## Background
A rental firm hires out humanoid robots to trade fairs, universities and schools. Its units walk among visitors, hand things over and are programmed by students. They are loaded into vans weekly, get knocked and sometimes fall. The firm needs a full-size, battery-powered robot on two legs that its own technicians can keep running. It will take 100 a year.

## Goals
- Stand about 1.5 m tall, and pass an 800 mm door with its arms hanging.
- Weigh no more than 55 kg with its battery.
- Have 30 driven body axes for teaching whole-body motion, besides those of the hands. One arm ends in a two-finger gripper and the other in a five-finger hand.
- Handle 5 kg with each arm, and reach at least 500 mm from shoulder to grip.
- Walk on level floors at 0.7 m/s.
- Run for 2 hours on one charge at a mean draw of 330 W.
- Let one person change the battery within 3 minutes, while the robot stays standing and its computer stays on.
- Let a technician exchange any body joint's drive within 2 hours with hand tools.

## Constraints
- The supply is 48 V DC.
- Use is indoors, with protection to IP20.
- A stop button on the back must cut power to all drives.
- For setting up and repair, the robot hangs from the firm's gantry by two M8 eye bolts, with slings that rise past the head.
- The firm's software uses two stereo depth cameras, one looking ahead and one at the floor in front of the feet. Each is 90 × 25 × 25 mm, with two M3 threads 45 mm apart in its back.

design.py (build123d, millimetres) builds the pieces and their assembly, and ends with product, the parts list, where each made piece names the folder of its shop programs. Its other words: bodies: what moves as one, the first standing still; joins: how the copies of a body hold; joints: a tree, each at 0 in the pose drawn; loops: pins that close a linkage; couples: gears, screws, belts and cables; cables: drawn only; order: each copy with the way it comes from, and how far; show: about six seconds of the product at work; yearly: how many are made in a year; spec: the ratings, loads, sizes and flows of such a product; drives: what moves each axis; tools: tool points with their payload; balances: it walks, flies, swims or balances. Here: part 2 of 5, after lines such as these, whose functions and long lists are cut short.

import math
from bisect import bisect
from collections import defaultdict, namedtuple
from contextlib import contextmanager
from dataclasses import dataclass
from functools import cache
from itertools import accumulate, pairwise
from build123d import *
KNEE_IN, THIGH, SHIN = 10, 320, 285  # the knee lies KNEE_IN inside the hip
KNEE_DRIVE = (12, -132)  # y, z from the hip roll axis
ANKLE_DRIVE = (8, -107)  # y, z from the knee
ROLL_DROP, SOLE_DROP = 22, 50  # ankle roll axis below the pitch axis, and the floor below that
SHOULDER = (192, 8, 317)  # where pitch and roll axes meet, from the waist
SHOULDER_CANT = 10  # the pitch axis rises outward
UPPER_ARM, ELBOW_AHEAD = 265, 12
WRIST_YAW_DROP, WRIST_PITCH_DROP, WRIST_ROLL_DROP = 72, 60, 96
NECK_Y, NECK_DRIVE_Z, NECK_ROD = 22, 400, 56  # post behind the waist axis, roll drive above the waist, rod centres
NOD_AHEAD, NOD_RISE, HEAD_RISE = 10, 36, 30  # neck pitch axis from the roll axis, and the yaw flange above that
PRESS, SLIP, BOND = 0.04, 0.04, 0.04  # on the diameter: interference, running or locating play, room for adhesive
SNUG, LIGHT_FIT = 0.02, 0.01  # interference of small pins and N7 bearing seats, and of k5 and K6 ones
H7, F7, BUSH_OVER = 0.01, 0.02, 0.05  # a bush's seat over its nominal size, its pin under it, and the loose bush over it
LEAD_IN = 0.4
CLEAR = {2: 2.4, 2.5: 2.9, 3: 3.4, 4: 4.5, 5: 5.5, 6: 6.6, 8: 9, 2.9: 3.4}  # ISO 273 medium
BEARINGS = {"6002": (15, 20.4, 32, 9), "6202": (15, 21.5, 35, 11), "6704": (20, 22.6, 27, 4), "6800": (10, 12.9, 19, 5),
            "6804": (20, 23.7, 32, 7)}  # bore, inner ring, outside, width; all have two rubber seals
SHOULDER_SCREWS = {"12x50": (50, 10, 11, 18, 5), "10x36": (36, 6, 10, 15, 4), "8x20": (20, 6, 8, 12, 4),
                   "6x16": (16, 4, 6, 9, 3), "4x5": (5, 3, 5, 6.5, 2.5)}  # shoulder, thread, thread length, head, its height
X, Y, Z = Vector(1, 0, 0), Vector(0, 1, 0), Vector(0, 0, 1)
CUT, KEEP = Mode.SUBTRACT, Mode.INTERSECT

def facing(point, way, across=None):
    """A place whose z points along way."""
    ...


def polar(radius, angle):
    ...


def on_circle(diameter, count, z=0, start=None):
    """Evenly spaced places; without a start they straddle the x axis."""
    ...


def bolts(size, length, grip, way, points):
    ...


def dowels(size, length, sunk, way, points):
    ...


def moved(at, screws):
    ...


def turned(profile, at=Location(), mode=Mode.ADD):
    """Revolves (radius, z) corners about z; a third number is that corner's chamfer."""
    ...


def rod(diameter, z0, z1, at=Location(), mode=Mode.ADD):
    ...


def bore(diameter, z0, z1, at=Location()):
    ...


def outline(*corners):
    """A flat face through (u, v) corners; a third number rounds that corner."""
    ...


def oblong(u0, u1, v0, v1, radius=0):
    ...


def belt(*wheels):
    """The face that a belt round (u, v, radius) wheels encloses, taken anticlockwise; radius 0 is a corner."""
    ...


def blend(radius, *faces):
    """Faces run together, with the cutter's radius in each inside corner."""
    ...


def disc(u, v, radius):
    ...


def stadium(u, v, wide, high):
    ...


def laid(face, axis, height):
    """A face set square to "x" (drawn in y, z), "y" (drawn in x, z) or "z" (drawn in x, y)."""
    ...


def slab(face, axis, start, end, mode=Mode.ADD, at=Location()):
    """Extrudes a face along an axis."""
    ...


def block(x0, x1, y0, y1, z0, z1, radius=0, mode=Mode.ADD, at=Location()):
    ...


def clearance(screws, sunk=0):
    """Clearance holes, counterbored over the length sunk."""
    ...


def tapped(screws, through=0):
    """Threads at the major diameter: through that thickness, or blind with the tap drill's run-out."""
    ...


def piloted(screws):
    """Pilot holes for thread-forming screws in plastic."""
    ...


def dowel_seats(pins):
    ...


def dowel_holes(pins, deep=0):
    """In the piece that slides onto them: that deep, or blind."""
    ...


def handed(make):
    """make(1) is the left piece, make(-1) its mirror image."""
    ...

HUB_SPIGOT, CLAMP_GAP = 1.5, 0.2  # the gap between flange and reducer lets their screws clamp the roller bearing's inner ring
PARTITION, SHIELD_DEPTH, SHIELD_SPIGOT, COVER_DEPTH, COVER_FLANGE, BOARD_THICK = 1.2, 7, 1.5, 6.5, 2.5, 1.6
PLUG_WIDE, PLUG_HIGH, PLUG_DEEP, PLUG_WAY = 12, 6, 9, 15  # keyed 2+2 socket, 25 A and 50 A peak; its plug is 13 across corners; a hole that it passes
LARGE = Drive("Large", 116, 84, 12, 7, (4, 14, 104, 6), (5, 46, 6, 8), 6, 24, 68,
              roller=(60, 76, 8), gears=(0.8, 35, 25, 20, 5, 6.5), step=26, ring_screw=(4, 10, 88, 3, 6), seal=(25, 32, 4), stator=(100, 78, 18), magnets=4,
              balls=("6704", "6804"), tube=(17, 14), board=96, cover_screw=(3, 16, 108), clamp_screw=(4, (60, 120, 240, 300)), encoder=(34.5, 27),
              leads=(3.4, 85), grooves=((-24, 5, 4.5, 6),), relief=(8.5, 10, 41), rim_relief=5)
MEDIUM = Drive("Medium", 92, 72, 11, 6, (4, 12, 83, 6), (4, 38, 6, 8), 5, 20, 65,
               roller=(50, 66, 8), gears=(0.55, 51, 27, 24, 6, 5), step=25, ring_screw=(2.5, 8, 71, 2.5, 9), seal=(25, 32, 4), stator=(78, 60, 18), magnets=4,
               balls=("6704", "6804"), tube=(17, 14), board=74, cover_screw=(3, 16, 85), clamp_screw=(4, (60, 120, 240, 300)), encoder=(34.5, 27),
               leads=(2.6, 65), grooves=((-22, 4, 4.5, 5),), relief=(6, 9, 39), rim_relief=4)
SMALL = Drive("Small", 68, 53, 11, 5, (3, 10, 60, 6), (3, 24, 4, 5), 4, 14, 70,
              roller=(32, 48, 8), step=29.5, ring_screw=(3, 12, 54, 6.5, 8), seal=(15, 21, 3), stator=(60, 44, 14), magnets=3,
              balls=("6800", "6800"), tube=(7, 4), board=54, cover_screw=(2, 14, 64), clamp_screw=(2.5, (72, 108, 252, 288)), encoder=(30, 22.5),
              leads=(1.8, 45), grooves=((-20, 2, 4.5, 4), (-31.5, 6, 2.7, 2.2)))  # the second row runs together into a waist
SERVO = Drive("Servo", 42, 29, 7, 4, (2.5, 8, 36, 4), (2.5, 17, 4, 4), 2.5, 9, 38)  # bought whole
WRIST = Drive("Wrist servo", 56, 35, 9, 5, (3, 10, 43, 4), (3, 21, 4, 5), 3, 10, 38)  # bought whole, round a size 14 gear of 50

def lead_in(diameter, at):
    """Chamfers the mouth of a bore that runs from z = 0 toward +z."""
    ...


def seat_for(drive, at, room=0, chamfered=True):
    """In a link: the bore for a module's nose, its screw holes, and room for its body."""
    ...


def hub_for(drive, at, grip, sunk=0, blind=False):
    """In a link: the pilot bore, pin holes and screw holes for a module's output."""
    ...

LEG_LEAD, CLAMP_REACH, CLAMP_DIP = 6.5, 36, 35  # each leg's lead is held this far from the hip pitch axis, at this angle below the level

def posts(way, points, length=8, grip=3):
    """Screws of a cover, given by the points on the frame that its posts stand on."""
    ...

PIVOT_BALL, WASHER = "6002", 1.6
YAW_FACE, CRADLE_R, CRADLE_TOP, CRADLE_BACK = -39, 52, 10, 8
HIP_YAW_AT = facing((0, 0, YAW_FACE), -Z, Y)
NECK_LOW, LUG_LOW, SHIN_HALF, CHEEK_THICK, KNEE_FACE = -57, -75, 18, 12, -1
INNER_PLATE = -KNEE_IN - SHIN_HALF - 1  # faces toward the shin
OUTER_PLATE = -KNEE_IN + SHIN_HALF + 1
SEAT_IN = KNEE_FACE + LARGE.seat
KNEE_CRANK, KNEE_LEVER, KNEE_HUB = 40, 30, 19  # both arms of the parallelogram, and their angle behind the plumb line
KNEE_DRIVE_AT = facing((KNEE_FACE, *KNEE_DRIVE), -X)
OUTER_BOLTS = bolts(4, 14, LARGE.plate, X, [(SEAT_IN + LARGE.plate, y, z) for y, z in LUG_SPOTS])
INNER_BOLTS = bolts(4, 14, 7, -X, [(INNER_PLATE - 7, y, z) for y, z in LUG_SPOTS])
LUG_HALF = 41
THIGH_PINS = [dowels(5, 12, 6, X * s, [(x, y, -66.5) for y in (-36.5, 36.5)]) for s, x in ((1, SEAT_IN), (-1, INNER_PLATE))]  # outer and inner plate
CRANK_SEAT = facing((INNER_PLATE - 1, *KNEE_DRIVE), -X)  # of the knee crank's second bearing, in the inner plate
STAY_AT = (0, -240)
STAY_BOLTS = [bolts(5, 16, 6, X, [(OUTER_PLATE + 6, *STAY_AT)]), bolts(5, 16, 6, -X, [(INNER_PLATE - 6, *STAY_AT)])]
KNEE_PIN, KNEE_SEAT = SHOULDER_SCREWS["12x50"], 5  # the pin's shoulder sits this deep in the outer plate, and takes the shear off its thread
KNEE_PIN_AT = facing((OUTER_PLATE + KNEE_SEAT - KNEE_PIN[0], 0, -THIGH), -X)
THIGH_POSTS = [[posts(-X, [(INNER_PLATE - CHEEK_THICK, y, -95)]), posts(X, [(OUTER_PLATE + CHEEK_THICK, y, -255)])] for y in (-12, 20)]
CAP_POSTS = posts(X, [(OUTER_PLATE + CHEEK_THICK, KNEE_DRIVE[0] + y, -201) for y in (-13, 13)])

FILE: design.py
def make_thigh_head():
    with BuildPart() as head:
        ribs = [oblong(x - 2, x + 2, 0.5 - LUG_HALF, LUG_HALF - 0.5, 1.5) for x in (-5.5, 5.5)]
        slab(blend(3.2, disc(0, 0, 35), *ribs), "z", NECK_LOW, YAW_FACE - 2)
        rod(60, YAW_FACE - 2, YAW_FACE)
        slab(blend(3.5, disc(0, 0, 35), oblong(INNER_PLATE, SEAT_IN, -LUG_HALF, LUG_HALF)), "z", NECK_LOW, NECK_LOW + 5)
        for s in -1, 1:
            block(INNER_PLATE, SEAT_IN, s * 22, s * LUG_HALF, LUG_LOW, NECK_LOW)
        hub_for(MEDIUM, HIP_YAW_AT, 6, YAW_FACE - LUG_LOW - 6)
        tapped(OUTER_BOLTS)
        tapped(INNER_BOLTS)
        for pins in THIGH_PINS:
            dowel_seats(pins)
    return head.part


@handed
def make_outer_thigh_plate():
    (y, z), outside = KNEE_DRIVE, OUTER_PLATE + CHEEK_THICK
    with BuildPart() as plate:
        slab(blend(7, disc(y, z, 60), oblong(-LUG_HALF, LUG_HALF, z, NECK_LOW), belt((y, z, 52), (0, -THIGH, KNEE_HUB))), "x", SEAT_IN, outside)
        slab(oblong(-80, 80, z - 30, 0), "x", SEAT_IN + LARGE.plate, outside, CUT)
        slab(oblong(-80, 80, -THIGH - 30, z - 66), "x", SEAT_IN, OUTER_PLATE, CUT)
        for pocket in belt((2, -275, 12), (1, -290, 10)), stadium(6, -220, 56, 22):
            slab(pocket, "x", outside - 7, outside, CUT)
        seat_for(LARGE, KNEE_DRIVE_AT, room=12)
        clearance(OUTER_BOLTS)
        dowel_holes(THIGH_PINS[0], LARGE.plate)
        clearance(STAY_BOLTS[0], 6)
        shoulder, thread, tip, _, _ = KNEE_PIN
        rod(2 * thread + 2, -shoulder - tip, -shoulder, KNEE_PIN_AT)
        bore(12 + H7, -shoulder, KNEE_SEAT - shoulder, KNEE_PIN_AT)
        lead_in(12 + H7, facing((OUTER_PLATE, 0, -THIGH), X))
        bore(thread, -shoulder - tip, -shoulder, KNEE_PIN_AT)  # M10
        for screws in THIGH_POSTS[0][1], THIGH_POSTS[1][1], CAP_POSTS:
            tapped(screws)
    return plate.part


@handed
def make_inner_thigh_plate():
    outside = INNER_PLATE - CHEEK_THICK
    with BuildPart() as plate:
        slab(belt((LUG_HALF - 4, NECK_LOW - 4, 4), (4 - LUG_HALF, NECK_LOW - 4, 4), (0, -THIGH, KNEE_HUB)), "x", outside, INNER_PLATE)
        for pocket in ((0, -181, 25), (0, -209, 22)), ((0, -268, 18), (0, -286, 16)), ((-21, -116, 10), (-20, -145, 9)):
            slab(belt(*pocket), "x", outside, INNER_PLATE - 3, CUT)
        _, _, seat, width = BEARINGS["6202"]
        bore(seat - SNUG, 0, width, CRANK_SEAT)
        lead_in(seat - SNUG, facing((outside, *KNEE_DRIVE), X))
        bore(seat - 4, -1, 0, CRANK_SEAT)
        clearance(INNER_BOLTS, 5)
        dowel_holes(THIGH_PINS[1], CHEEK_THICK)
        clearance(STAY_BOLTS[1], 6)
        bore(12 + H7, -8, 0, KNEE_PIN_AT)
        bore(19, 0, 6, KNEE_PIN_AT)
        for screws in THIGH_POSTS[0][0], THIGH_POSTS[1][0]:
            tapped(screws)
    return plate.part


def make_thigh_stay():
    length = OUTER_PLATE - INNER_PLATE
    with BuildPart() as stay:
        turned([(0, 0), (6, 0, LEAD_IN), (6, length, LEAD_IN), (0, length)])
        for screws in STAY_BOLTS:
            tapped(moved(facing((INNER_PLATE, *STAY_AT), X).inverse(), screws))
    return stay.part


COUPLER = math.hypot(KNEE_DRIVE[0], THIGH + KNEE_DRIVE[1])
COUPLER_X, ROD_THICK, ROD_PLAY = -16, 10, 0.2  # ROD_PLAY: along the pin, at each side of an eye
CRANK_THICK, CRANK_SLEEVE, WIDE_WASHER = 9, (15, 18, 12.5), 2  # the coupler's bush runs on a hardened, ground bearing ring: bore, outside, width
CRANK_PIN_END = CRANK_THICK + CRANK_SLEEVE[2]
JOURNAL = KNEE_FACE - CRANK_SEAT.position.X  # the second bearing's shoulder, from the drive's output
JOURNAL_END = JOURNAL + BEARINGS["6202"][3]
CRANK_PIN_BOLT = bolts(6, 10, WIDE_WASHER, Z, [(KNEE_CRANK, 0, CRANK_PIN_END + WIDE_WASHER)])
JOURNAL_BOLT = bolts(6, 10, WASHER, Z, [(0, 0, JOURNAL_END + WASHER)])


def make_knee_crank():
    """On the drive's output, z = 0; its arm lies along x. A post reaches past the coupler to a second bearing. The sleeve is pressed and clamped on its pin."""
    pin, end, journal = (CRANK_SLEEVE[0] + SNUG) / 2, CRANK_PIN_END - CLAMP_GAP, (BEARINGS["6202"][0] + LIGHT_FIT) / 2
    with BuildPart() as crank:
        slab(belt((0, 0, 31), (KNEE_CRANK, 0, 12)), "z", 0, CRANK_THICK)
        turned([(0, CRANK_THICK), (pin, CRANK_THICK), (pin, end, 0.25), (0, end)], Pos(KNEE_CRANK, 0))
        slab(belt((0, 0, 8.2), (-6, 0, 10.2)), "z", CRANK_THICK, JOURNAL - 1.5)
        turned([(0, JOURNAL - 1.5), (8.2, JOURNAL - 1.5), (8.2, JOURNAL), (journal, JOURNAL), (journal, JOURNAL_END, 0.25), (0, JOURNAL_END)])
        hub_for(LARGE, Location(), 4, CRANK_THICK - 4, blind=True)
        tapped(CRANK_PIN_BOLT)
        tapped(JOURNAL_BOLT)
    return crank.part


def make_knee_coupler():
    with BuildPart() as coupler:
        slab(blend(7, disc(0, 0, 14), disc(COUPLER, 0, 10.5), oblong(0, COUPLER, -6, 6)), "z", -ROD_THICK / 2, ROD_THICK / 2)
        bore(CRANK_SLEEVE[1] + 2 + H7, -ROD_THICK, ROD_THICK)
        bore(12 + H7, -ROD_THICK, ROD_THICK, Pos(COUPLER, 0))
    return coupler.part


# ---------------------------------------------------------------- shin (origin: middle of the knee)
ANKLE_FACE, FORK_HALF, ANKLE_CRANK, CRANK_DIP, ANKLE_LEVER, LEVER_RISE = -24, 11, 45.5, 28, 49, 8
ANKLE_DRIVE_AT = facing((ANKLE_FACE, *ANKLE_DRIVE), -X)
KNEE_EYE = polar(KNEE_CRANK, KNEE_LEVER - 90)
ANKLE_PIN_AT = facing((-SHIN_HALF, 0, -SHIN), -X)
CRANK_EYE = Vector(ANKLE_DRIVE) + Vector(polar(ANKLE_CRANK, 180 + CRANK_DIP))  # y, z with the sole square to the shin
LEVER_EYE = Vector(0, -SHIN) + Vector(polar(ANKLE_LEVER, LEVER_RISE))
SHIN_POSTS = [posts(X, [(SHIN_HALF, -2, -58)]), posts(X, [(SHIN_HALF, 0, -222)]), posts(-X, [(-SHIN_HALF, 0, -222)])]
CALF_POSTS = posts(Y, [(x, 12, -165) for x in (-14.5, 14.5)])


@handed
def make_shin_frame():
    slot = COUPLER_X + KNEE_IN
    with BuildPart() as shin:
        head = belt((0, 0, 17), (0, -90, 13), (*KNEE_EYE, 11))
        slab(blend(7, head, disc(*ANKLE_DRIVE, SMALL.outside / 2 + 3.5), belt((0, -120, 12), (0, -SHIN, 12))), "x", -SHIN_HALF, SHIN_HALF)
        slab(oblong(-FORK_HALF, FORK_HALF, -SHIN - 30, -150, 6.5), "y", -40, 40, CUT)  # fork for the rod and the cross
        slab(oblong(slot - 5.5, slot + 5.5, -54, 30, 4.5), "y", 9, 40, CUT)  # slot for the coupler
        slab(belt((-2, -28, 8), (-2, -42, 8)), "x", -SHIN_HALF, SHIN_HALF, CUT)
        bore(14 + H7, -20, 20, facing((0, 0, 0), X))
        for way in X, -X:
            lead_in(14 + H7, facing(way * SHIN_HALF, -way))
        bore(10 - PRESS, -20, 20, facing((0, *KNEE_EYE), X))
        seat_for(SMALL, ANKLE_DRIVE_AT, room=32)
        bore(10 + SLIP, -2 * SHIN_HALF, 0, ANKLE_PIN_AT)
        tapped(SHIN_POSTS[0])
        for screws in SHIN_POSTS[1:]:
            tapped(screws, through=SHIN_HALF - FORK_HALF)
        tapped(CALF_POSTS)
    return shin.part


def make_ankle_crank():
    """Its long boss reaches in front of the shin to the rod, and seats the shoulder of the rod's pin."""
    eye, end = Pos(ANKLE_CRANK, 0), ANKLE_FACE + ROD_THICK / 2 + ROD_PLAY
    seat = ANKLE_FACE - ROD_THICK / 2 - ROD_PLAY + SHOULDER_SCREWS["8x20"][0]
    with BuildPart() as crank:
        slab(belt((0, 0, 21), (ANKLE_CRANK, 0, 11)), "z", 0, 9)
        rod(15, end, 0, eye)
        hub_for(SMALL, Location(), 6, 3)
        bore(8, end, seat, eye)
        bore(6, seat, 9, eye)  # M6
    return crank.part


def make_ankle_rod():
    """Bowed forward to pass the drive. The origin is its upper eye."""
    bow, (y, z, _) = (-7, -42), LEVER_EYE - CRANK_EYE
    with BuildPart() as link:
        slab(blend(7, disc(0, 0, 8), belt((0, 0, 5.5), (*bow, 6.5)), belt((*bow, 6.5), (y, z, 5)), disc(y, z, 7.5)), "x", -ROD_THICK / 2, ROD_THICK / 2)
        bore(10 + H7, -ROD_THICK, ROD_THICK, facing((0, 0, 0), X))
        bore(8 + H7, -ROD_THICK, ROD_THICK, facing((0, y, z), X))
    return link.part


# ---------------------------------------------------------------- ankle cross and foot (origin: on the roll axis, under the pitch axis)
FOOT_FACE, CROSS_HALF, SOLE_THICK, FOOT_THICK = -22, FORK_HALF - 0.2, 5, 7
FOOT_TOP = SOLE_THICK + FOOT_THICK - SOLE_DROP
ANKLE_ROLL_AT = facing((0, FOOT_FACE, 0), Y)
ANKLE_ROLL_CASE = ANKLE_ROLL_AT * Rot(0, 0, -60)  # a socket looks toward the cable hood
MOUNT_REAR = FOOT_FACE - SMALL.seat
FOOT_WHEELS = [(-14, -128, 32), (15, -108, 32), (10, 31, 30), (-14, 31, 30)]  # the sole's outline: x, y, radius
MOUNT_BOLTS = bolts(4, 10, 2.5, -Z, [(x, MOUNT_REAR - 6, FOOT_TOP - 2.5) for x in (-28, 28)])
MOUNT_PINS = dowels(4, 8, 4, -Z, [(x, MOUNT_REAR - 6, FOOT_TOP) for x in (-19, 19)])
HEEL_Y, HEEL_THICK = 22, 10  # the post that carries the roll axis' second bearing
HEEL_PIN, HEEL_PIN_AT = 35, facing((0, HEEL_Y + HEEL_THICK, 0), -Y)  # that bush runs on a hardened pin, pressed flush into the cross: its length, and its rear end
HEEL_BOLTS = bolts(4, 10, 2.5, -Z, [(x, HEEL_Y + HEEL_THICK / 2, FOOT_TOP - 2.5) for x in (-14, 14)])
HEEL_PINS = dowels(4, 8, 4, -Z, [(x, HEEL_Y + HEEL_THICK / 2, FOOT_TOP) for x in (-6, 6)])
SHOE_SCREWS = bolts(2.9, 9.5, 3, -Z, [(x, y, FOOT_TOP - 3) for x, y in ((-20, -140), (20, -120), (-27, 45), (23, 45))])
DRIVE_CAP_SCREWS = bolts(2.9, 9.5, 3, -Z, [(x, -97, FOOT_TOP - 3) for x in (-22, 22)])


def foot_outline(inset):
    return belt(*[(x, y, r - inset) for x, y, r in FOOT_WHEELS])


def make_ankle_cross():
    y, z = polar(ANKLE_LEVER, LEVER_RISE)
    eye, front, rear = facing((0, y, ROLL_DROP + z), X), HEEL_Y + HEEL_THICK - HEEL_PIN, HEEL_Y - ROD_PLAY
    with BuildPart() as cross:
        hub = (0, ROLL_DROP, 10.4)
        slab(belt((FOOT_FACE, ROLL_DROP - 8.6, 0), hub, (y, ROLL_DROP + z, 7), hub, (FOOT_FACE + 8, ROLL_DROP, 8)), "x", -CROSS_HALF, CROSS_HALF)
        rod(34, 0, 5, ANKLE_ROLL_AT)
        slab(outline((FOOT_FACE + 5, 16), (FOOT_FACE + 5, 7), (front, 7), (front, -7.5), (rear, -7.5), (rear, 16)), "x", -5, 5)  # keel
        block(-7.5, 7.5, front, rear, -5, 5)  # the key passes it to the hub's screws
        bore(10 - PRESS, 0, HEEL_PIN, HEEL_PIN_AT)
        slab(oblong(-5.3, 5.3, 21, 70, 4.5), "z", 0, 50, CUT)  # fork for the rod
        hub_for(SMALL, ANKLE_ROLL_AT, 5)
        bore(12 + H7, -12, 12, facing((0, 0, ROLL_DROP), X))
        bore(6 - PRESS, -12, 12, eye)
    return cross.part


def make_foot_mount():
    with BuildPart() as mount:
        slab(belt((0, 0, 36), (-34, FOOT_TOP, 0), (34, FOOT_TOP, 0)), "y", MOUNT_REAR - 12, MOUNT_REAR)
        seat_for(SMALL, ANKLE_ROLL_AT, room=7)
        tapped(MOUNT_BOLTS)
        dowel_seats(MOUNT_PINS)
    return mount.part


def make_heel_post():
    with BuildPart() as post:
        slab(belt((0, 0, 9.5), (-21, FOOT_TOP, 0), (21, FOOT_TOP, 0)), "y", HEEL_Y, HEEL_Y + HEEL_THICK)
        bore(12 + H7, 0, HEEL_THICK, facing((0, HEEL_Y, 0), Y))
        tapped(HEEL_BOLTS)
        dowel_seats(HEEL_PINS)
    return post.part


@handed
def make_foot_plate():
    with BuildPart() as plate:
        slab(foot_outline(3.5), "z", FOOT_TOP - FOOT_THICK, FOOT_TOP)
        block(-30, 12, -132, -104, FOOT_TOP - 4.5, FOOT_TOP, 8, CUT)  # only under the toes, where the plate is hardly bent
        for pins in MOUNT_PINS, HEEL_PINS:
            dowel_holes(pins, FOOT_THICK)
        for screws in MOUNT_BOLTS, HEEL_BOLTS, SHOE_SCREWS, DRIVE_CAP_SCREWS:
            clearance(screws, FOOT_THICK - screws.grip)
    return plate.part


@handed
def make_sole():
    with BuildPart() as sole:
        slab(foot_outline(0), "z", -SOLE_DROP, SOLE_THICK - SOLE_DROP)
        for (x, y, r), angles in zip(FOOT_WHEELS, (range(200, 300, 24), range(305, 360, 24))):  # tread notches round the toe
            bore(8, -SOLE_DROP, 0, [Pos(Vector(x, y) + Vector(polar(r + 2.5, a))) for a in angles])
        for screws in MOUNT_BOLTS, HEEL_BOLTS, SHOE_SCREWS, DRIVE_CAP_SCREWS:  # ways to the screws
            bore(8, 0, FOOT_THICK + SOLE_THICK, screws.spots)
    return sole.part


# ---------------------------------------------------------------- torso (origin: the waist flange)
FRONT_IN, BACK_IN, PLATE, SHELF_Z, DECK_Z, PITCH_FACE = -50, 58, 4, 78, 352, -50
FRONT_OUT, BACK_OUT = FRONT_IN - PLATE, BACK_IN + PLATE
WAIST_AT = facing((0, 0, 0), -Z)
WAIST_CASE = WAIST_AT * Rot(0, 0, 60)  # its sockets look past the plates
CANT = Pos(SHOULDER) * Rot(0, -SHOULDER_CANT, 0)  # x along the left shoulder pitch axis
SHOULDER_PITCH_AT = facing((PITCH_FACE, 0, 0), X)
WING_X = PITCH_FACE - MEDIUM.seat - 5
BATTERY = (78, -40, 80, SHELF_Z + 8, SHELF_Z + 148)  # half width, y0, y1, z0, z1
BATTERY_Z, SOCKET_Z = (BATTERY[3] + BATTERY[4]) / 2, BATTERY[4] - 11
BATTERY_BOLTS = bolts(4, 8, 4, Y, [(x, BACK_OUT + 4, BATTERY_Z) for x in (-90, 90)])
BASE_SPOTS, SHELF_SPOTS = [(x, 10) for x in (-34, 34)], [(x, SHELF_Z + 4) for x in (-70, 0, 70)]
DECK_SPOTS = [(x, DECK_Z + 4) for x in (-28, 28)]
WING_SPOTS, WING_PINS = ([(p.X, p.Z) for p in ((CANT * Pos(WING_X, 0, s * z)).position for s in (-1, 1))] for z in (14, 22))
BASE_PINS, DECK_PINS = [(x, 10) for x in (-25, 25)], [(x, DECK_Z + 4) for x in (-18, 18)]
FRAME_SPOTS = BASE_SPOTS + SHELF_SPOTS + DECK_SPOTS + [(s * x, z) for x, z in WING_SPOTS for s in (-1, 1)]
FRAME_PINS = BASE_PINS + DECK_PINS + [(s * x, z) for x, z in WING_PINS for s in (-1, 1)]
COMPUTER_Z, POWER_Z, FAN_X, IMU_Z, SPEAKER_Z, RELAY_AT, CONVERTER_AT, BUFFER_Z = 146, 256, 70, 58, 326, (-27, 294), (27, 294), 253
PACK_PLUG, POLE = (26, 12), 6  # wide and high; its two power contacts lie POLE from the middle, beside four pins for the pack's monitor and thermistor


def frame_bolts(spots, way):
    return bolts(4, 10, PLATE, way, [(x, FRONT_OUT if way.Y < 0 else BACK_OUT, z) for x, z in spots])


def frame_dowels(spots, way):
    """They take the shear between the plates and what lies between them."""
    return dowels(4, 10, 10 - PLATE, way, [(x, FRONT_IN if way.Y < 0 else BACK_IN, z) for x, z in spots])


def square(x, z, wide, high):
    return [(x + u * wide / 2, z + v * high / 2) for u in (-1, 1) for v in (-1, 1)]


def from_behind(spots, size=3, length=10):
    """Screws that hold something to the front of the front plate."""
    return bolts(size, length, PLATE, Y, [(x, FRONT_IN, z) for x, z in spots])


COMPUTER_BOLTS = from_behind(square(0, COMPUTER_Z, 90, 90))
IMU_BOLTS = from_behind([(x, IMU_Z) for x in (-12, 12)], length=8)
SPEAKER_BOLTS = from_behind([(x, SPEAKER_Z) for x in (-24, 24)], length=8)
CHEST_SCREWS = from_behind([(x, z) for x in (-68, 68) for z in (100, 205)], 2.9, 13)
DUCT_SCREWS = from_behind([(FAN_X + 7.5, COMPUTER_Z + z) for z in (-26, 26)], 2.9, 13)
BUFFER_BOLTS = bolts(3, 10, PLATE, -Y, [(x, FRONT_OUT, BUFFER_Z) for x in (-25, 25)])
POWER_SPOTS = square(0, POWER_Z, 100, 44)
POWER_BOLTS = bolts(3, 10, 5 + BOARD_THICK, -Y, [(x, FRONT_OUT - 5 - BOARD_THICK, z) for x, z in POWER_SPOTS])
UNIT_BOLTS = bolts(3, 10, PLATE, -Y, [(x + d, FRONT_OUT, z) for x, z in (RELAY_AT, CONVERTER_AT) for d in (-16, 16)])
SOCKET_BOLTS = bolts(2.5, 6, 2.5, -Y, [(x, FRONT_OUT - 2.5, SOCKET_Z) for x in (-19, 19)])
BACK_POSTS = posts(Y, [(x, BACK_OUT, z) for x, z in ((-40, 50), (40, 50), (-90, 290), (90, 290))], 8, 4)
COLLAR_POSTS = posts(Z, [(x, 48, DECK_Z + 8) for x in (-38, 38)])
POST_BOLTS = bolts(4, 16, 8, -Z, [(x, NECK_Y, DECK_Z) for x in (-14, 14)])
WING_HALF, WING_PAD, HOIST_Y, HOIST_HIGH = 50, 3.5, 37, 18  # a post on each shoulder takes a gantry's eye bolt, outside the head's width
HOIST_BOLTS = [bolts(8, 10, 0, Z * s, [(WING_X + WING_PAD / 2, HOIST_Y, s * WING_HALF)]) for s in (1, -1)]  # the right plate lies the other way up
CHANGEOVER = (42, 32, 238, 266)  # half width, depth, z0, z1
CHANGEOVER_BOLTS = bolts(3, 10, PLATE, Y, [(x, BACK_OUT, (CHANGEOVER[2] + CHANGEOVER[3]) / 2) for x in (-25, 25)])
CABLE_WINDOW = (86, 297, 40, 72)  # in the front plate, on each side: x, z, wide, high
BATTERY_GLANDS = bolts(12, 8, 0, Y, [(x, FRONT_IN, 237) for x in (-64, -84)])  # they guard and grip the battery's leads
FEED_AT = facing((88, FRONT_OUT, 212), -Y)  # grommet of a leg's feed
CLIP_REACH, CLIP_RISE, CLIP_TAB = 8, 4, 1.6  # a cable clip's eye from its screw and from the face under it, and its tab
CLIP_BOLTS = [bolts(3, 6, CLIP_TAB, -Z, [(x, y, SHELF_Z - CLIP_TAB)]) for x, y in ((70, -12), (-70, -28))]  # the legs' feeds, under the shelf


def torso_plate():
    (x0, z0), (x1, z1) = WING_PINS
    half = [(40, 5, 3), (40, 24, 12), (97, SHELF_Z + 2, 14), (102, 115, 20), (102, 255, 20), (x0 + 7, z0 - 8, 5), (x1 + 4.5, z1 + 5, 4), (38, DECK_Z + 8, 5)]
    return outline(*half, *[(-x, z, r) for x, z, r in reversed(half)])


def socket_outline(grow):
    wide, high = (size / 2 + 1.6 + grow for size in PACK_PLUG)
    return oblong(-wide, wide, -high, high, 1 + grow)


def make_front_plate():
    with BuildPart() as plate:
        slab(torso_plate(), "y", FRONT_OUT, FRONT_IN)
        inlet = Pos(0, SOCKET_Z) * socket_outline(0.4)
        x, *rest = CABLE_WINDOW
        for window in (oblong(-37, 37, 92, 194, 8), inlet, oblong(-30, 30, 22, 44, 8), oblong(-19, 19, 236, 272, 6), disc(78, 236, 14),
                       *(w for s in (-1, 1) for w in (stadium(s * x, *rest), stadium(s * 43, SOCKET_Z, 32, 22), disc(s * FEED_AT.position.X, FEED_AT.position.Z, PLUG_WAY / 2),
                                                      outline((s * 24, 50, 4), (s * 58, 50, 4), (s * 76, 72, 3), (s * 24, 72, 4))))):
            slab(window, "y", FRONT_OUT, FRONT_IN, CUT)
        for screws in frame_bolts(FRAME_SPOTS, -Y), COMPUTER_BOLTS, IMU_BOLTS, SPEAKER_BOLTS, CHEST_SCREWS, UNIT_BOLTS, BUFFER_BOLTS:
            clearance(screws)
        for turn in Location(), Pos(-2 * DUCT_SCREWS.spots[0].position.X, 0):
            clearance(moved(turn, DUCT_SCREWS))
        for screws in POWER_BOLTS, SOCKET_BOLTS, BATTERY_GLANDS:
            tapped(screws, through=PLATE)
        dowel_holes(frame_dowels(FRAME_PINS, -Y), PLATE)
    return plate.part


def make_back_plate():
    with BuildPart() as plate:
        slab(torso_plate(), "y", BACK_IN, BACK_OUT)
        slab(oblong(-BATTERY[0] - 1, BATTERY[0] + 1, BATTERY[3] - 0.3, BATTERY[4] + 1, 10), "y", BACK_IN, BACK_OUT, CUT)
        tongue = [(-76, 334, 14), (-76, 244, 14), (-38, 244, 6), (-30, 260, 6)]  # it carries the changeover
        slab(outline(*tongue, *[(-x, z, r) for x, z, r in reversed(tongue)]), "y", BACK_IN, BACK_OUT, CUT)
        slab(oblong(-28, 28, 22, 70, 8), "y", BACK_IN, BACK_OUT, CUT)
        clearance(CHANGEOVER_BOLTS)
        clearance(frame_bolts(FRAME_SPOTS, Y))
        dowel_holes(frame_dowels(FRAME_PINS, Y), PLATE)
        for screws in BATTERY_BOLTS, BACK_POSTS:
            tapped(screws, through=PLATE)
    return plate.part


def edge_threads(spots, pins=(), at=Location()):
    for way in Y, -Y:
        tapped(moved(at, frame_bolts(spots, way)))
        if pins:
            dowel_seats(moved(at, frame_dowels(pins, way)))


def make_torso_base():
    with BuildPart() as base:
        slab(blend(9, disc(0, 0, 50), oblong(-38.5, 38.5, FRONT_IN, BACK_IN)), "z", MEDIUM.seat, 15)  # narrower at the front and back, to clear the pelvis' screws
        seat_for(MEDIUM, WAIST_AT, room=4)
        edge_threads(BASE_SPOTS, BASE_PINS)
    return base.part


def make_battery_shelf():
    with BuildPart() as shelf:
        block(-80, 80, FRONT_IN, BACK_IN, SHELF_Z, SHELF_Z + 8)
        block(-60, 60, FRONT_IN + 12, BACK_IN - 12, SHELF_Z, SHELF_Z + 8, 8, CUT)
        edge_threads(SHELF_SPOTS)
        for screws in CLIP_BOLTS:
            tapped(screws, through=8)
    return shelf.part


def make_shoulder_plate():
    """In the frame of the shoulder pitch axis."""
    front, back = FRONT_IN - SHOULDER[1], BACK_IN - SHOULDER[1]
    with BuildPart() as plate:
        upper = [(back, 27, 0), (HOIST_Y + 8, WING_HALF, 2), (-22, WING_HALF, 30), (front, 27, 0)]
        slab(outline(*upper, *[(y, -z, r) for y, z, r in reversed(upper)]), "x", WING_X - 5, WING_X + 5)
        for s, screws in zip((1, -1), HOIST_BOLTS):
            slab(outline((HOIST_Y - 7, s * WING_HALF), (HOIST_Y - 7, s * 35, 4), (HOIST_Y + 7, s * 35, 4), (HOIST_Y + 7, s * WING_HALF)), "x", WING_X + 5, WING_X + 5 + WING_PAD)
            tapped(screws)
        seat_for(MEDIUM, SHOULDER_PITCH_AT, room=4)
        edge_threads(WING_SPOTS, WING_PINS, CANT.inverse())
    return plate.part


def make_neck_deck():
    with BuildPart() as deck:
        slab(outline((-36, FRONT_IN), (36, FRONT_IN), (44, BACK_IN), (-44, BACK_IN)), "z", DECK_Z, DECK_Z + 8)
        block(-27, 27, -36, 6, DECK_Z, DECK_Z + 8, 8, CUT)
        slab(stadium(0, 42, 30, 14), "z", DECK_Z, DECK_Z + 8, CUT)
        edge_threads(DECK_SPOTS, DECK_PINS)
        clearance(POST_BOLTS)
        tapped(COLLAR_POSTS, through=8)
    return deck.part


def hexagon(across, z0, z1):
    slab(Face(Wire.make_polygon([polar(across / math.sqrt(3), a) for a in range(30, 390, 60)])), "z", z0, z1)


def make_hoist_post():
    """Bought steel standoff, M8 at both ends; it stands on z = 0."""
    tip = -HOIST_BOLTS[0].length
    with BuildPart() as post:
        hexagon(13, 0, HOIST_HIGH)
        turned([(0, 0), (4, 0), (4, tip, 0.8), (0, tip)])
        bore(8, HOIST_HIGH - 14, HOIST_HIGH)
    return post.part

def make_cable_gland():
    """M12 x 1.5, closed on its lead; it stands on z = 0."""
    tip = -BATTERY_GLANDS.length
    with BuildPart() as gland:
        turned([(0, tip), (6, tip, 0.8), (6, 7), (7.5, 7), (7.5, 22, 2.5), (0, 22)])
        hexagon(15, 0, 3.5)
        hexagon(15, 7, 16)
        bore(LEG_LEAD, tip, 22)
    return gland.part


def make_cable_clip():
    """A P-clip on z = 0, about its screw; the cable runs along x."""
    with BuildPart() as clip:
        block(-4, 4, -CLIP_REACH, 4, 0, CLIP_TAB)
        rod(2 * CLIP_RISE + 0.4, -4, 4, eye := facing((0, -CLIP_REACH, CLIP_RISE + 0.2), X))
        bore(LEG_LEAD, -4, 4, eye)
        bore(CLEAR[3], 0, CLIP_TAB)
    return clip.part


def make_edge_guard():
    """Lines a cable window, 0.4 over it; its lip stands on z = 0."""
    _, _, wide, high = CABLE_WINDOW
    with BuildPart() as guard:
        slab(stadium(0, 0, wide + 4, high + 4), "z", 0, 1.2)
        slab(stadium(0, 0, wide + 0.4, high + 0.4), "z", -PLATE - 1.2, 0)
        slab(stadium(0, 0, wide - 3, high - 3), "z", -PLATE - 1.2, 1.2, CUT)
        fillet(guard.faces().sort_by(Axis.Z)[0].inner_wires()[0].edges() + guard.faces().sort_by(Axis.Z)[-1].inner_wires()[0].edges(), 1)
    return guard.part


# ---------------------------------------------------------------- neck
POST_HALF, ROCKER, ROD_Y = 5, 22, 15  # ROD_Y: the rods' middle behind the post's
NECK_ROLL_AT = facing((0, NECK_Y - POST_HALF + SERVO.shoulder, NECK_DRIVE_Z), Y)
NOD_AT = facing((19, -NOD_AHEAD, NOD_RISE), X)  # from the top of the post
HEAD_YAW_AT = facing((0, 0, 0), -Z)
ROD_FACE = ROD_Y - 2.5
GIMBAL_PIN_AT = facing((0, POST_HALF + 0.5 - SHOULDER_SCREWS["6x16"][0], 0), -Y)


def make_neck_post():
    top = NECK_DRIVE_Z + NECK_ROD
    with BuildPart() as post:
        slab(blend(5.5, oblong(-20, 20, DECK_Z + 8, NECK_DRIVE_Z), disc(0, NECK_DRIVE_Z, 21.5), belt((0, NECK_DRIVE_Z, 9.5), (0, top, 9.5))),
             "y", NECK_Y - POST_HALF, NECK_Y + POST_HALF)
        block(-30, 30, -16, 16, -SERVO.seat, 5, mode=CUT, at=NECK_ROLL_AT)  # room for the rocker
        seat_for(SERVO, NECK_ROLL_AT)
        bore(8 + H7, -6, 6, facing((0, NECK_Y, top), Y))
        tapped(POST_BOLTS)
    return post.part


def make_neck_rocker():
    thick = NECK_Y + ROD_FACE - NECK_ROLL_AT.position.Y
    with BuildPart() as rocker:
        slab(belt((0, 0, 13), (ROCKER, 0, 4.5), (0, 0, 13), (-ROCKER, 0, 4.5)), "z", 0, thick)
        hub_for(SERVO, Location(), 4, thick - 4)
        bore(3, 0, thick, on_circle(2 * ROCKER, 2, start=0))  # M3
    return rocker.part


def make_neck_rod():
    """Bought tie rod with two rod ends, along x."""
    with BuildPart() as link:
        rod(3.5, 0, NECK_ROD, facing((0, 0, 0), X))
        rod(9, -2.2, 2.2, ends := [Pos(0, 0), Pos(NECK_ROD, 0)])
        bore(4.02, -3, 3, ends)
    return link.part


def make_neck_gimbal():
    """Forks over the post's top, its origin, and carries the pitch servo."""
    near, x, far = POST_HALF + 0.5, NOD_AT.position.X - SERVO.seat, GIMBAL_PIN_AT.position.Y
    with BuildPart() as gimbal:
        slab(blend(3.5, stadium(0, 0, 2 * ROCKER + 10, 10), disc(0, 0, 7), oblong(x - SERVO.plate, x, 0, 14)), "y", near, ROD_FACE)
        slab(belt((-NOD_AHEAD, NOD_RISE, 21.5), (far, 12, 0), (ROD_FACE, 12, 0)), "x", x - SERVO.plate, x)
        block(x - SERVO.plate, x, far, ROD_FACE, 0, 14)
        block(-7, x, far, -near, -6, 12)
        bore(6 + SLIP, -5, 0, GIMBAL_PIN_AT)
        seat_for(SERVO, NOD_AT)
        bore(4, near, ROD_FACE, facing((0, 0, 0), Y))  # M4
        bore(3, near, ROD_FACE, [facing((s * ROCKER, 0, 0), Y) for s in (-1, 1)])  # M3
    return gimbal.part


def make_nod_bracket():
    """From the pitch servo's output, with the origin on its axis, to the yaw servo's."""
    face = NOD_AT.position.X
    with BuildPart() as bracket:
        slab(belt((0, 0, 13), (13, HEAD_RISE, 0), (-13, HEAD_RISE, 0)), "x", face, face + 4)
        slab(belt((0, 0, 13), (face + 4, -13, 0), (face + 4, 13, 0)), "z", HEAD_RISE - 4, HEAD_RISE)
        hub_for(SERVO, facing((face, 0, 0), X), 4)
        hub_for(SERVO, Pos(0, 0, HEAD_RISE) * HEAD_YAW_AT, 4)
    return bracket.part


HEAD_PLATE_X = 88
HEAD_POSTS = [[posts(X * s, [(s * HEAD_PLATE_X, y, 6)]) for s in (-1, 1)] for y in (-34, 8)]


def make_head_plate():
    with BuildPart() as plate:
        block(-HEAD_PLATE_X, HEAD_PLATE_X, -44, 26, SERVO.seat, 9, 5)
        for s in -1, 1:
            block(s * 52 - 22, s * 52 + 22, -36, 18, 0, 9, 8, CUT)
        seat_for(SERVO, HEAD_YAW_AT, room=2)
        for screws in HEAD_POSTS[0] + HEAD_POSTS[1]:
            tapped(screws)
    return plate.part


# ---------------------------------------------------------------- arm (origin: where shoulder pitch and roll axes meet)
ARM_ROLL_FACE, ARM_YAW_FACE, CUP_TOP, CUP_R, EAR_THICK, EAR_HALF, EAR_GRIP = SMALL.outside / 2 + 1, -108, -46, SMALL.outside / 2 + 2.5, 10, 20, 7
CUP_STEPS = CUP_TOP, -63, -75
ARM_ROLL_AT = facing((0, ARM_ROLL_FACE, 0), Y, Z)
ARM_YAW_AT = facing((0, 0, ARM_YAW_FACE), -Z)
ARM_YAW_CASE = ARM_YAW_AT * Rot(0, 0, -120)  # a socket looks toward the open side of the shoulder cover
LEAD_TILT, LEAD_WIDE, LEAD_X = 30, 6, PITCH_FACE + 8  # the groove of the arm's lead leans back, between two screws of the pitch drive's output
ELBOW_FACE, BONE_THICK, BONE_HALF, ELBOW_THICK = 30, 8, 17, 8
ELBOW_AT = facing((ELBOW_FACE, -ELBOW_AHEAD, -UPPER_ARM), X)
BONE_OUT = ELBOW_FACE - SMALL.seat
SHOULDER_POSTS = posts(Y, [(x, ARM_ROLL_FACE + EAR_THICK, -58) for x in (-8, 8)], 6, 2)  # below the ear's root
ARM_POSTS = [posts(-X, [(BONE_OUT - BONE_THICK, y, z) for z in (-132, -196)]) for y in (-10, 10)]


@handed
def make_shoulder_bracket():
    """From the pitch drive's output to the ring that carries the roll drive."""
    back = ARM_ROLL_FACE - SMALL.seat
    with BuildPart() as bracket:
        slab(belt((0, 0, 27), (back, -27, 0), (back, 27, 0)), "x", PITCH_FACE, PITCH_FACE + 10)
        slab(belt((0, 0, SMALL.outside / 2 + 1.5), (PITCH_FACE + 10, 27, 0), (PITCH_FACE + 10, -27, 0)), "y", back - SMALL.plate, back)
        hub_for(MEDIUM, SHOULDER_PITCH_AT, 6, 40)
        slab(belt((LEAD_X, 0, LEAD_WIDE / 2), (LEAD_X + 5, 0, LEAD_WIDE / 2)), "z", 0, 35, CUT, Rot(-LEAD_TILT, 0, 0))  # the arm's lead lies here, clear of the cover
        seat_for(SMALL, ARM_ROLL_AT)
    return bracket.part


@handed
def make_shoulder_cup():
    """Hangs by its ear on the roll drive's output, and holds the yaw drive."""
    floor, back = ARM_YAW_FACE + SMALL.seat, ARM_ROLL_FACE + EAR_THICK
    with BuildPart() as cup:
        slab(wall := Rot(0, 0, 90) * disc(0, 0, CUP_R), "z", floor, CUP_STEPS[-1])
        for (half, y), (top, low) in zip(((EAR_HALF, back), (12, back - 4)), pairwise(CUP_STEPS)):  # two steps spread the ear's moment into the wall
            slab(blend(7, wall, outline((-CUP_R + 1, 0), (CUP_R - 1, 0), (half, y), (-half, y))), "z", low, top)
        slab(belt((0, 0, 17), (-EAR_HALF, CUP_TOP + 7, 0), (-EAR_HALF, CUP_TOP, 0), (EAR_HALF, CUP_TOP, 0), (EAR_HALF, CUP_TOP + 7, 0)), "y", ARM_ROLL_FACE, back)
        block(-EAR_HALF, EAR_HALF, ARM_ROLL_FACE, back, 15.5, 17, mode=CUT)  # a flat, so that the longest cutter reaches through the floor
        seat_for(SMALL, ARM_YAW_AT, room=CUP_TOP - floor - SMALL.plate)
        hub_for(SMALL, ARM_ROLL_AT, EAR_GRIP, EAR_THICK - EAR_GRIP)
        tapped(SHOULDER_POSTS)
    return cup.part


@handed
def make_arm_bone():
    """A T in section, for bending both ways."""
    inner, y, z, half = BONE_OUT - BONE_THICK, -ELBOW_AHEAD, -UPPER_ARM, BONE_HALF
    with BuildPart() as bone:
        slab(belt((0, 0, half), (BONE_OUT, -half, 0), (BONE_OUT, half, 0)), "z", ARM_YAW_FACE - 7, ARM_YAW_FACE)
        web = outline((half, ARM_YAW_FACE), (-half, ARM_YAW_FACE), (-half, z + 20), (half, z + 10))
        slab(blend(7, web, disc(y, z, SMALL.outside / 2 + 1.5)), "x", inner, BONE_OUT)
        for x, end in (-10, -170), (0, z + SMALL.outside / 2 + 2):  # the rib, in two steps
            rib = outline((-2.5, ARM_YAW_FACE), (-2.5, end, 2.4), (2.5, end, 2.4), (2.5, ARM_YAW_FACE))
            slab(blend(3.1, rib, oblong(-7, 7, ARM_YAW_FACE - 7, ARM_YAW_FACE)), "x", x, inner)
        hub_for(SMALL, ARM_YAW_AT, 7, blind=True)
        seat_for(SMALL, ELBOW_AT, room=BONE_THICK - SMALL.plate)
        for screws in ARM_POSTS:
            tapped(screws, through=BONE_THICK)
    return bone.part


WRIST_Y, WRIST_FACE, WRIST_LINK, WRIST_RING = 7, -31, 7, WRIST.mount[2] / 2 + 4
WRIST_YAW_HUB = facing((0, 2, 0), -Y)  # from the wrist yaw axis
WRIST_YAW_AT = Pos(0, WRIST_Y, -WRIST_YAW_DROP) * WRIST_YAW_HUB  # from the elbow
WRIST_PITCH_AT = facing((WRIST_FACE, 0, 0), -X)  # from the wrist pitch axis
WRIST_ROLL_AT = facing((0, 0, -WRIST_ROLL_DROP), -Z)
ELBOW_POSTS = [posts(X, [(ELBOW_FACE + ELBOW_THICK, y, z) for y, z in spots], 6, 2) for spots in (((1, -24), (4, -37)), ((21, -46), (22, -58)))]
FOREARM_PAD = (WRIST_FACE + WRIST.seat - 5, 13, -59, -26)  # it stiffens the frame between the servos: outer face, half width, bottom and top
FOREARM_POSTS = [posts(-X, [(FOREARM_PAD[0], y, z) for z in (-34, -50)], 6, 2.5) for y in (-7.5, 7.5)]


@handed
def make_elbow_link():
    near, z, outer = WRIST_YAW_AT.position.Y + WRIST.seat, -WRIST_YAW_DROP, ELBOW_FACE + ELBOW_THICK
    with BuildPart() as link:
        slab(belt((0, 0, 19), (near - 8, z - 12, 0), (near + 14, z - 12, 0), (near + 8, -55, 8)), "x", ELBOW_FACE, outer)
        ring = belt((0, z, WRIST_RING), (outer, z - 12, 0), (outer, z + 34, 0), (ELBOW_FACE, z + 34, 0))
        slab(blend(7, ring, oblong(ELBOW_FACE, outer, z, z + 45)), "y", near, near + WRIST.plate)
        hub_for(SMALL, facing((ELBOW_FACE, 0, 0), X), 5, ELBOW_THICK - 5)
        seat_for(WRIST, WRIST_YAW_AT)
        for screws in ELBOW_POSTS:
            tapped(screws, through=ELBOW_THICK)
    return link.part


@handed
def make_wrist_link():
    """From the yaw servo's output, its origin, to the pitch servo's."""
    low, side, back = WRIST.outside / 2 + 1 - WRIST_PITCH_DROP, WRIST_FACE - WRIST_LINK, WRIST_YAW_HUB.position.Y
    with BuildPart() as link:
        slab(belt((0, 0, 15), (side, -12, 0), (side, low, 0), (8, low, 0)), "y", back - WRIST_LINK, back)
        slab(belt((0, -WRIST_PITCH_DROP, 15), (8, -26, 5), (back, -12, 0), (back - WRIST_LINK, -12, 0), (-9, -26, 5)), "x", side, WRIST_FACE)
        bore(7, 0, WRIST_LINK, Pos(-2, 0, -22) * WRIST_YAW_HUB)
        hub_for(WRIST, WRIST_YAW_HUB, WRIST_LINK)
        hub_for(WRIST, Pos(0, 0, -WRIST_PITCH_DROP) * WRIST_PITCH_AT, 3, WRIST_LINK - 3)
    return link.part


def make_forearm_frame():
    outer, floor = WRIST_FACE + WRIST.seat, SERVO.seat - WRIST_ROLL_DROP
    with BuildPart() as frame:
        slab(belt((0, 0, WRIST_RING), (-13, floor + SERVO.plate, 0), (13, floor + SERVO.plate, 0)), "x", outer, outer + WRIST.plate)
        slab(blend(7, belt((0, 0, 22), (-19.5, 13, 0), (-19.5, -13, 0)), oblong(outer, 0, -13, 13)), "z", floor, floor + SERVO.plate)
        pad, half, low, top = FOREARM_PAD
        slab(oblong(-half, half, low, top, 4), "x", pad, outer)
        seat_for(WRIST, WRIST_PITCH_AT)
        seat_for(SERVO, WRIST_ROLL_AT, chamfered=False)  # the servo's nose leads it in
        for screws in FOREARM_POSTS:
            tapped(screws)
    return frame.part


# ---------------------------------------------------------------- hands (origin: the wrist roll flange)
SPIGOT, CUFF_Z = 34, -10.5
CUFF_BOLTS = [bolts(3, 8, 3, Y * s, [(0, s * (SPIGOT / 2 + 3), CUFF_Z)]) for s in (-1, 1)]


def make_wrist_flange():
    with BuildPart() as flange:
        turned([(0, 0), (24, 0, LEAD_IN), (24, -5, LEAD_IN), (SPIGOT / 2, -5), (SPIGOT / 2, -15, 0.8), (12, -15, LEAD_IN), (12, -4), (0, -4)])
        hub_for(SERVO, HEAD_YAW_AT, 4)
        for screws in CUFF_BOLTS:
            tapped(screws._replace(grip=2), through=7)
    return flange.part


GRIP_LOW, GRIP_BASE, JAW_X, JAW_Z, NUT_X, KNUCKLE_HALF = -70, -74, 21, -94, 6, 4
GRIP_SCREWS = bolts(2.9, 13, 4, -Z, [(x, y, GRIP_BASE) for x in (-21, 21) for y in (-16, 16)])
PUSHER_BOLTS = bolts(2.5, 8, 4, -Z, [(0, y, GRIP_BASE) for y in (-10, 10)])
NUT_ROOF, NUT_TOP = JAW_Z + 7, JAW_Z + 10
NUT_BOLT = bolts(3, 8, NUT_TOP - NUT_ROOF, -Z, [(0, 0, NUT_ROOF)])
FINGER_ROOT, FINGER_TIP, FINGER_HALF, PAD_THICK, DRAFT = -14, -96, 10.5, 1.5, 0.5  # from the jaw's pivot
FINGER_SCREWS = bolts(2.9, 13, 3, Z, [(0, y, FINGER_ROOT + 3) for y in (-7.2, 7.2)])


def make_gripper_base():
    with BuildPart() as base:
        block(-27, 27, -21, 21, GRIP_BASE, GRIP_LOW, 5)
        for s in -1, 1:
            slab(belt((s * JAW_X, JAW_Z, 5), (s * JAW_X + 5, GRIP_BASE, 0), (s * JAW_X - 5, GRIP_BASE, 0)), "y", -9, 9)
            bore(3 - SNUG, -9, 9, facing((s * JAW_X, 0, JAW_Z), Y))
        block(-30, 30, -KNUCKLE_HALF - 0.2, KNUCKLE_HALF + 0.2, JAW_Z - 6, JAW_Z + 10, mode=CUT)
        bore(8, GRIP_BASE, GRIP_LOW)
        clearance(GRIP_SCREWS)
        clearance(PUSHER_BOLTS)
    return base.part


def make_pusher_case():
    """Bought linear actuator: motor, planetary stage and lead screw."""
    with BuildPart() as case:
        turned([(3.03, GRIP_LOW), (14, GRIP_LOW, 0.5), (14, GRIP_LOW + 48, 1), (0, GRIP_LOW + 48), (0, GRIP_LOW + 26), (3.03, GRIP_LOW + 26)])
        tapped(PUSHER_BOLTS)
    return case.part


def make_pusher_rod():
    with BuildPart() as ram:
        rod(6, NUT_TOP, GRIP_LOW + 18)
        tapped(NUT_BOLT)
    return ram.part


def make_gripper_nut():
    with BuildPart() as nut:
        block(-NUT_X - 4, NUT_X + 4, -8, 8, JAW_Z - 4, NUT_TOP, 2)
        block(-12, 12, -KNUCKLE_HALF - 0.2, KNUCKLE_HALF + 0.2, JAW_Z - 5, NUT_ROOF, mode=CUT)
        bore(3 - SNUG, -9, 9, [facing((x, 0, JAW_Z), Y) for x in (-NUT_X, NUT_X)])
        clearance(NUT_BOLT)
    return nut.part


def make_knuckle():
    """About its pivot; the nut's pin runs in its slot."""
    reach = NUT_X - JAW_X
    with BuildPart() as knuckle:
        slab(blend(2.5, belt((reach + 0.5, 0, 4), (0, 0, 5)), oblong(-4.5, 4.5, -13, 0)), "y", -KNUCKLE_HALF, KNUCKLE_HALF)
        block(-5, 8, -FINGER_HALF, FINGER_HALF, FINGER_ROOT, FINGER_ROOT + 3, 2)
        bore(3 + SLIP, -5, 5, facing((0, 0, 0), Y))
        slab(stadium(reach - 2, 0, 9, 3.1), "y", -5, 5, CUT)
        clearance(FINGER_SCREWS)
    return knuckle.part


def finger_side(z, side):
    """x of a soft finger's inner (-1) or outer flank."""
    along = (z - FINGER_TIP) / (FINGER_ROOT - FINGER_TIP)
    return 2 + side * (3 + 6 * along) - 2 * along


PAD_LINE = Vector(finger_side(FINGER_TIP, -1) - finger_side(FINGER_ROOT, -1), 0, FINGER_TIP - FINGER_ROOT)
PAD_AT = facing((finger_side(FINGER_TIP + 2, -1), 0, FINGER_TIP + 2), Y.cross(PAD_LINE), -PAD_LINE)


def soft_finger_blank():
    """As it is moulded, parted at y = 0."""
    root, tip, wall, rib, boss = FINGER_ROOT, FINGER_TIP, 2.4, 1.5, 3
    inside = lambda z, s: finger_side(z, s) - s * wall
    body = outline((finger_side(root, -1), root), (finger_side(tip, -1), tip, 1.5), (finger_side(tip, 1), tip, 1.5), (finger_side(root, 1), root))
    windows = [outline(*[(inside(z, s), z, 0.5) for z, s in ((top, -1), (top - 10 + rib, -1), (top - 10 + rib, 1), (top, 1))]) for top in range(root - 15, tip + 14, -10)]
    windows += [outline(*[(x, z, 0.5) for x, z in ((s * boss, root - 3), (inside(root - 3, s), root - 3), (inside(root - 13, s), root - 13), (s * boss, root - 13))]) for s in (-1, 1)]
    with BuildPart() as finger:
        extrude(laid(body, "y", 0), FINGER_HALF, both=True, taper=DRAFT)
        extrude([laid(window, "y", 0) for window in windows], FINGER_HALF, both=True, taper=-DRAFT, mode=CUT)
    return finger.part


def make_soft_finger():
    """Two flanks tied by ribs, in TPU of 55 Shore D, which wrap round what they press on."""
    with BuildPart() as finger:
        add(soft_finger_blank())
        piloted(FINGER_SCREWS)
    return finger.part


def make_finger_pad():
    """Rubber tread on the inner flank, from the tip along x."""
    with BuildPart() as pad:
        block(0, 70, 0.5 - FINGER_HALF, FINGER_HALF - 0.5, 0, PAD_THICK, 3)
    return pad.part


KNUCKLES = [(2, y, z) for y, z in ((-30, -111), (-10, -114), (10, -113), (30, -110))]
PHALANX, THUMB_AT, THUMB_REACH = 42, (-12, -24, -38), (-38, 0, -36)
PALM = [(-101, -11, 14, -41, 41, 5), (-82, -15, 16, -42, 42, 4.5), (-50, -17, 17, -37, 37, 3.5), (-28, -18, 18, -26, 26, 2.6), (-17, -19, 19, -20, 20, 2)]


def lug(wide, mode=Mode.ADD, at=Location()):
    """A finger's hinge lug about y, or the room for it."""
    rod(14 + (mode == CUT) * 1.5, -wide / 2, wide / 2, at * facing((0, 0, 0), Y), mode)


def make_hand_palm():
    with BuildPart() as palm:
        add(skin(PALM))
        block(8, 30, -50, 50, -120, 0, mode=CUT)
        block(-30, 30, -50, 50, -17.2, 0, mode=CUT)
        for x, y, z in KNUCKLES:
            block(x - 6, x + 4, y - 3, y + 3, z, -96)
            lug(6, at=Pos(x, y, z))
        block(-30, THUMB_AT[0] + 9, -50, THUMB_AT[1] + 9, THUMB_AT[2] - 10.2, THUMB_AT[2] + 10.2, mode=CUT)
        block(-30, THUMB_AT[0] + 9, -50, THUMB_AT[1] - 7, THUMB_AT[2] - 26, THUMB_AT[2], mode=CUT)
        rod(5, -11, 11, Pos(THUMB_AT))
    return palm.part


def make_hand_back():
    """Its bright back and cuff."""
    with BuildPart() as back:
        add(skin(PALM))
        block(-30, 8.1, -50, 50, -120, 0, mode=CUT)
        turned([(SPIGOT / 2 + SLIP, -5), (22, -5), (22, -17, 1), (0, -17), (0, -15.2), (SPIGOT / 2 + SLIP, -15.2)])
        for screws in CUFF_BOLTS:
            clearance(screws, 3)
    return back.part


def make_finger_base():
    with BuildPart() as finger:
        slab(belt((0, 0, 7), (0, -PHALANX + 12, 7)), "y", -8, 8)
        chamfer(finger.faces().filter_by(Axis.Y).edges(), 1.5)
        bore(2.5, 7.5, 9, [facing((0, 0, z), way) for z in (0, -26) for way in (Y, -Y)])  # ends of its pins
        block(-8, 8, -3.1, 3.1, -8.5, 8, mode=CUT)
        block(-5, 5, -3, 3, -PHALANX, -PHALANX + 10)
        block(-9, 9, 3, 9, -PHALANX, -PHALANX + 8, mode=CUT)
        block(-9, 9, -9, -3, -PHALANX, -PHALANX + 8, mode=CUT)
        lug(6, at=Pos(0, 0, -PHALANX))
    return finger.part


def make_finger_tip():
    with BuildPart() as tip:
        add(skin([(-44, -2.5, 2.5, -3, 3, 2), (-41, -5.5, 5, -6, 6, 2.2), (-32, -8, 7, -8.5, 8.5, 2.5), (-22, -7, 7, -8, 8, 2.8),
                  (-12, -8, 7.5, -8.5, 8.5, 3), (-2, -6.5, 6.5, -8, 8, 3.5), (3, -3.5, 3.5, -7, 7, 3.5)]))
        block(-9, 9, -3.1, 3.1, -8.8, 8, mode=CUT)
    return tip.part


def make_thumb_root():
    """Swings about z; the thumb hinges at its far end."""
    x, _, z = THUMB_REACH
    with BuildPart() as root:
        slab(belt((-12, -2, 8), (-25, -6, 12), (x + 2, z + 18, 9), (-20, -17, 8)), "y", -8, 8)
        chamfer(root.faces().filter_by(Axis.Y).edges(), 2)
        bore(3, 7, 9, [facing((x, 0, z), way) for x, z in ((-14, -14), (-24, 0), (-37, -19)) for way in (Y, -Y)])  # sunk screws
        block(-14, 0, -5, 5, -9, 5)
        rod(16, -10, 10)
        block(x - 5, x + 5, -3, 3, z, z + 14)
        lug(6, at=Pos(THUMB_REACH))
        bore(5.05, -10, 10)
    return root.part


# ---------------------------------------------------------------- bought electrics, in the torso's frame unless said
def on_front(wide, high, deep, x, z, radius=3):
    slab(oblong(x - wide / 2, x + wide / 2, z - high / 2, z + high / 2, radius), "y", FRONT_OUT - deep, FRONT_OUT)


COMPUTER_SOCKETS = {"sensor": (-42, -1), "chest camera": (38, -1), "loudspeaker": (-44, 1), "screen": (-28, 1), "battery": (-15, 1),
                    "supply": (19.5, 1), "changeover": (32, 1), "head camera": (44, 1)}  # x, and top or bottom
UNIT_HALF, BUFFER_HALF = 22, 50  # of contactor and converter, and of the buffer pack
SINK_HALF, SINK_HIGH, SINK_BASE, SINK_FRONT = 55, 82, FRONT_OUT - 26, FRONT_OUT - 36  # the computer's heat sink
FAN_SIZE, FAN_THICK = 40, 15
FAN_AT = facing((FAN_X, FRONT_OUT - FAN_SIZE / 2, COMPUTER_Z), X)
DOOR_POSTS = posts(Y, [(x, BATTERY[2], BATTERY_Z + 45) for x in (-40, 40)])


def pack_plug(grow):
    """Outline of the pack's plug; its two cut corners let it in one way only."""
    x, z = (size / 2 + grow for size in PACK_PLUG)
    return Pos(0, SOCKET_Z) * outline((-x, -z), (x - 3.5, -z), (x, 3.5 - z), (x, z - 3.5), (x - 3.5, z), (-x, z))


def make_battery_socket():
    """Panel socket: the pack slides into it."""
    mouth = BATTERY[1] - 1
    with BuildPart() as body:
        slab(stadium(0, SOCKET_Z, 48, 20), "y", FRONT_OUT - 2.5, FRONT_OUT)
        slab(Pos(0, SOCKET_Z) * socket_outline(0), "y", FRONT_OUT - 6, mouth)
        slab(pack_plug(0.15), "y", BATTERY[1] - 8, mouth, CUT)
        add(Solid.make_loft([laid(pack_plug(0.15), "y", mouth - 1.5).outer_wire(), laid(pack_plug(1.2), "y", mouth).outer_wire()], True), mode=CUT)
        bore(CLEAR[2.5], -2.5, 0, SOCKET_BOLTS.spots)
    return body.part


def make_battery():
    half, y0, y1, z0, z1 = BATTERY
    with BuildPart() as pack:
        slab(oblong(-half, half, z0 + 2.5, z1, 9), "y", y0, y1 - 10)
        slab(oblong(-60, 60, z0 + 10, z1 - 10, 8), "y", y0, y1)
        for x in -65, 65:
            block(x - 4, x + 4, y0, BACK_IN - 1, z0, z0 + 4)  # runners
        slab(stadium(0, BATTERY_Z, 194, 24), "y", BACK_OUT, BACK_OUT + 4)
        slab(pack_plug(0), "y", y0 - 8, y0)
        rod(12, 0, 3, facing((0, y1, BATTERY_Z - 40), Y))  # on-off button, in the door's finger hold
        bore(10, -8, 0, facing((22, y1, BATTERY_Z - 40), Y))  # charging socket, beside it
        clearance(BATTERY_BOLTS)
        tapped(DOOR_POSTS)
    return pack.part


def make_buffer_pack():
    """Keeps the robot standing while its battery is changed."""
    with BuildPart() as pack:
        slab(oblong(-BUFFER_HALF, BUFFER_HALF, BUFFER_Z - 15, BUFFER_Z + 15, 6), "y", FRONT_IN, FRONT_IN + 56)
        tapped(BUFFER_BOLTS)
    return pack.part


def make_changeover():
    """Puts the battery on the bus or, only while that is out or flat, the buffer pack; it feeds nothing back to either's socket."""
    half, deep, z0, z1 = CHANGEOVER
    with BuildPart() as unit:
        slab(oblong(-half, half, z0, z1, 4), "y", BACK_IN - deep, BACK_IN)
        tapped(CHANGEOVER_BOLTS)
    return unit.part


def make_computer():
    with BuildPart() as computer:
        on_front(110, 110, 26, 0, COMPUTER_Z, 5)
        block(-SINK_HALF, SINK_HALF, SINK_FRONT, SINK_BASE, COMPUTER_Z - SINK_HIGH / 2, COMPUTER_Z + SINK_HIGH / 2)
        for k in range(-13, 14):  # shrouded fins; their channels run from duct to duct
            block(-SINK_HALF, SINK_HALF, SINK_FRONT + 0.8, SINK_BASE, COMPUTER_Z + 3 * k - 1.1, COMPUTER_Z + 3 * k + 1.1, mode=CUT)
        for x, end in COMPUTER_SOCKETS.values():
            block(x - 5, x + 5, FRONT_OUT - 18, FRONT_OUT - 10, COMPUTER_Z + 51 * end, COMPUTER_Z + 55 * end, mode=CUT)
        tapped(COMPUTER_BOLTS)
    return computer.part


def make_inertial_sensor():
    with BuildPart() as sensor:
        on_front(34, 16, 12, 0, IMU_Z)
        tapped(IMU_BOLTS)
    return sensor.part


def make_loudspeaker():
    with BuildPart() as speaker:
        on_front(58, 28, 14, 0, SPEAKER_Z, 8)
        slab(stadium(0, SPEAKER_Z, 36, 20), "y", FRONT_OUT - 14, FRONT_OUT - 12, CUT)
        tapped(SPEAKER_BOLTS)
    return speaker.part
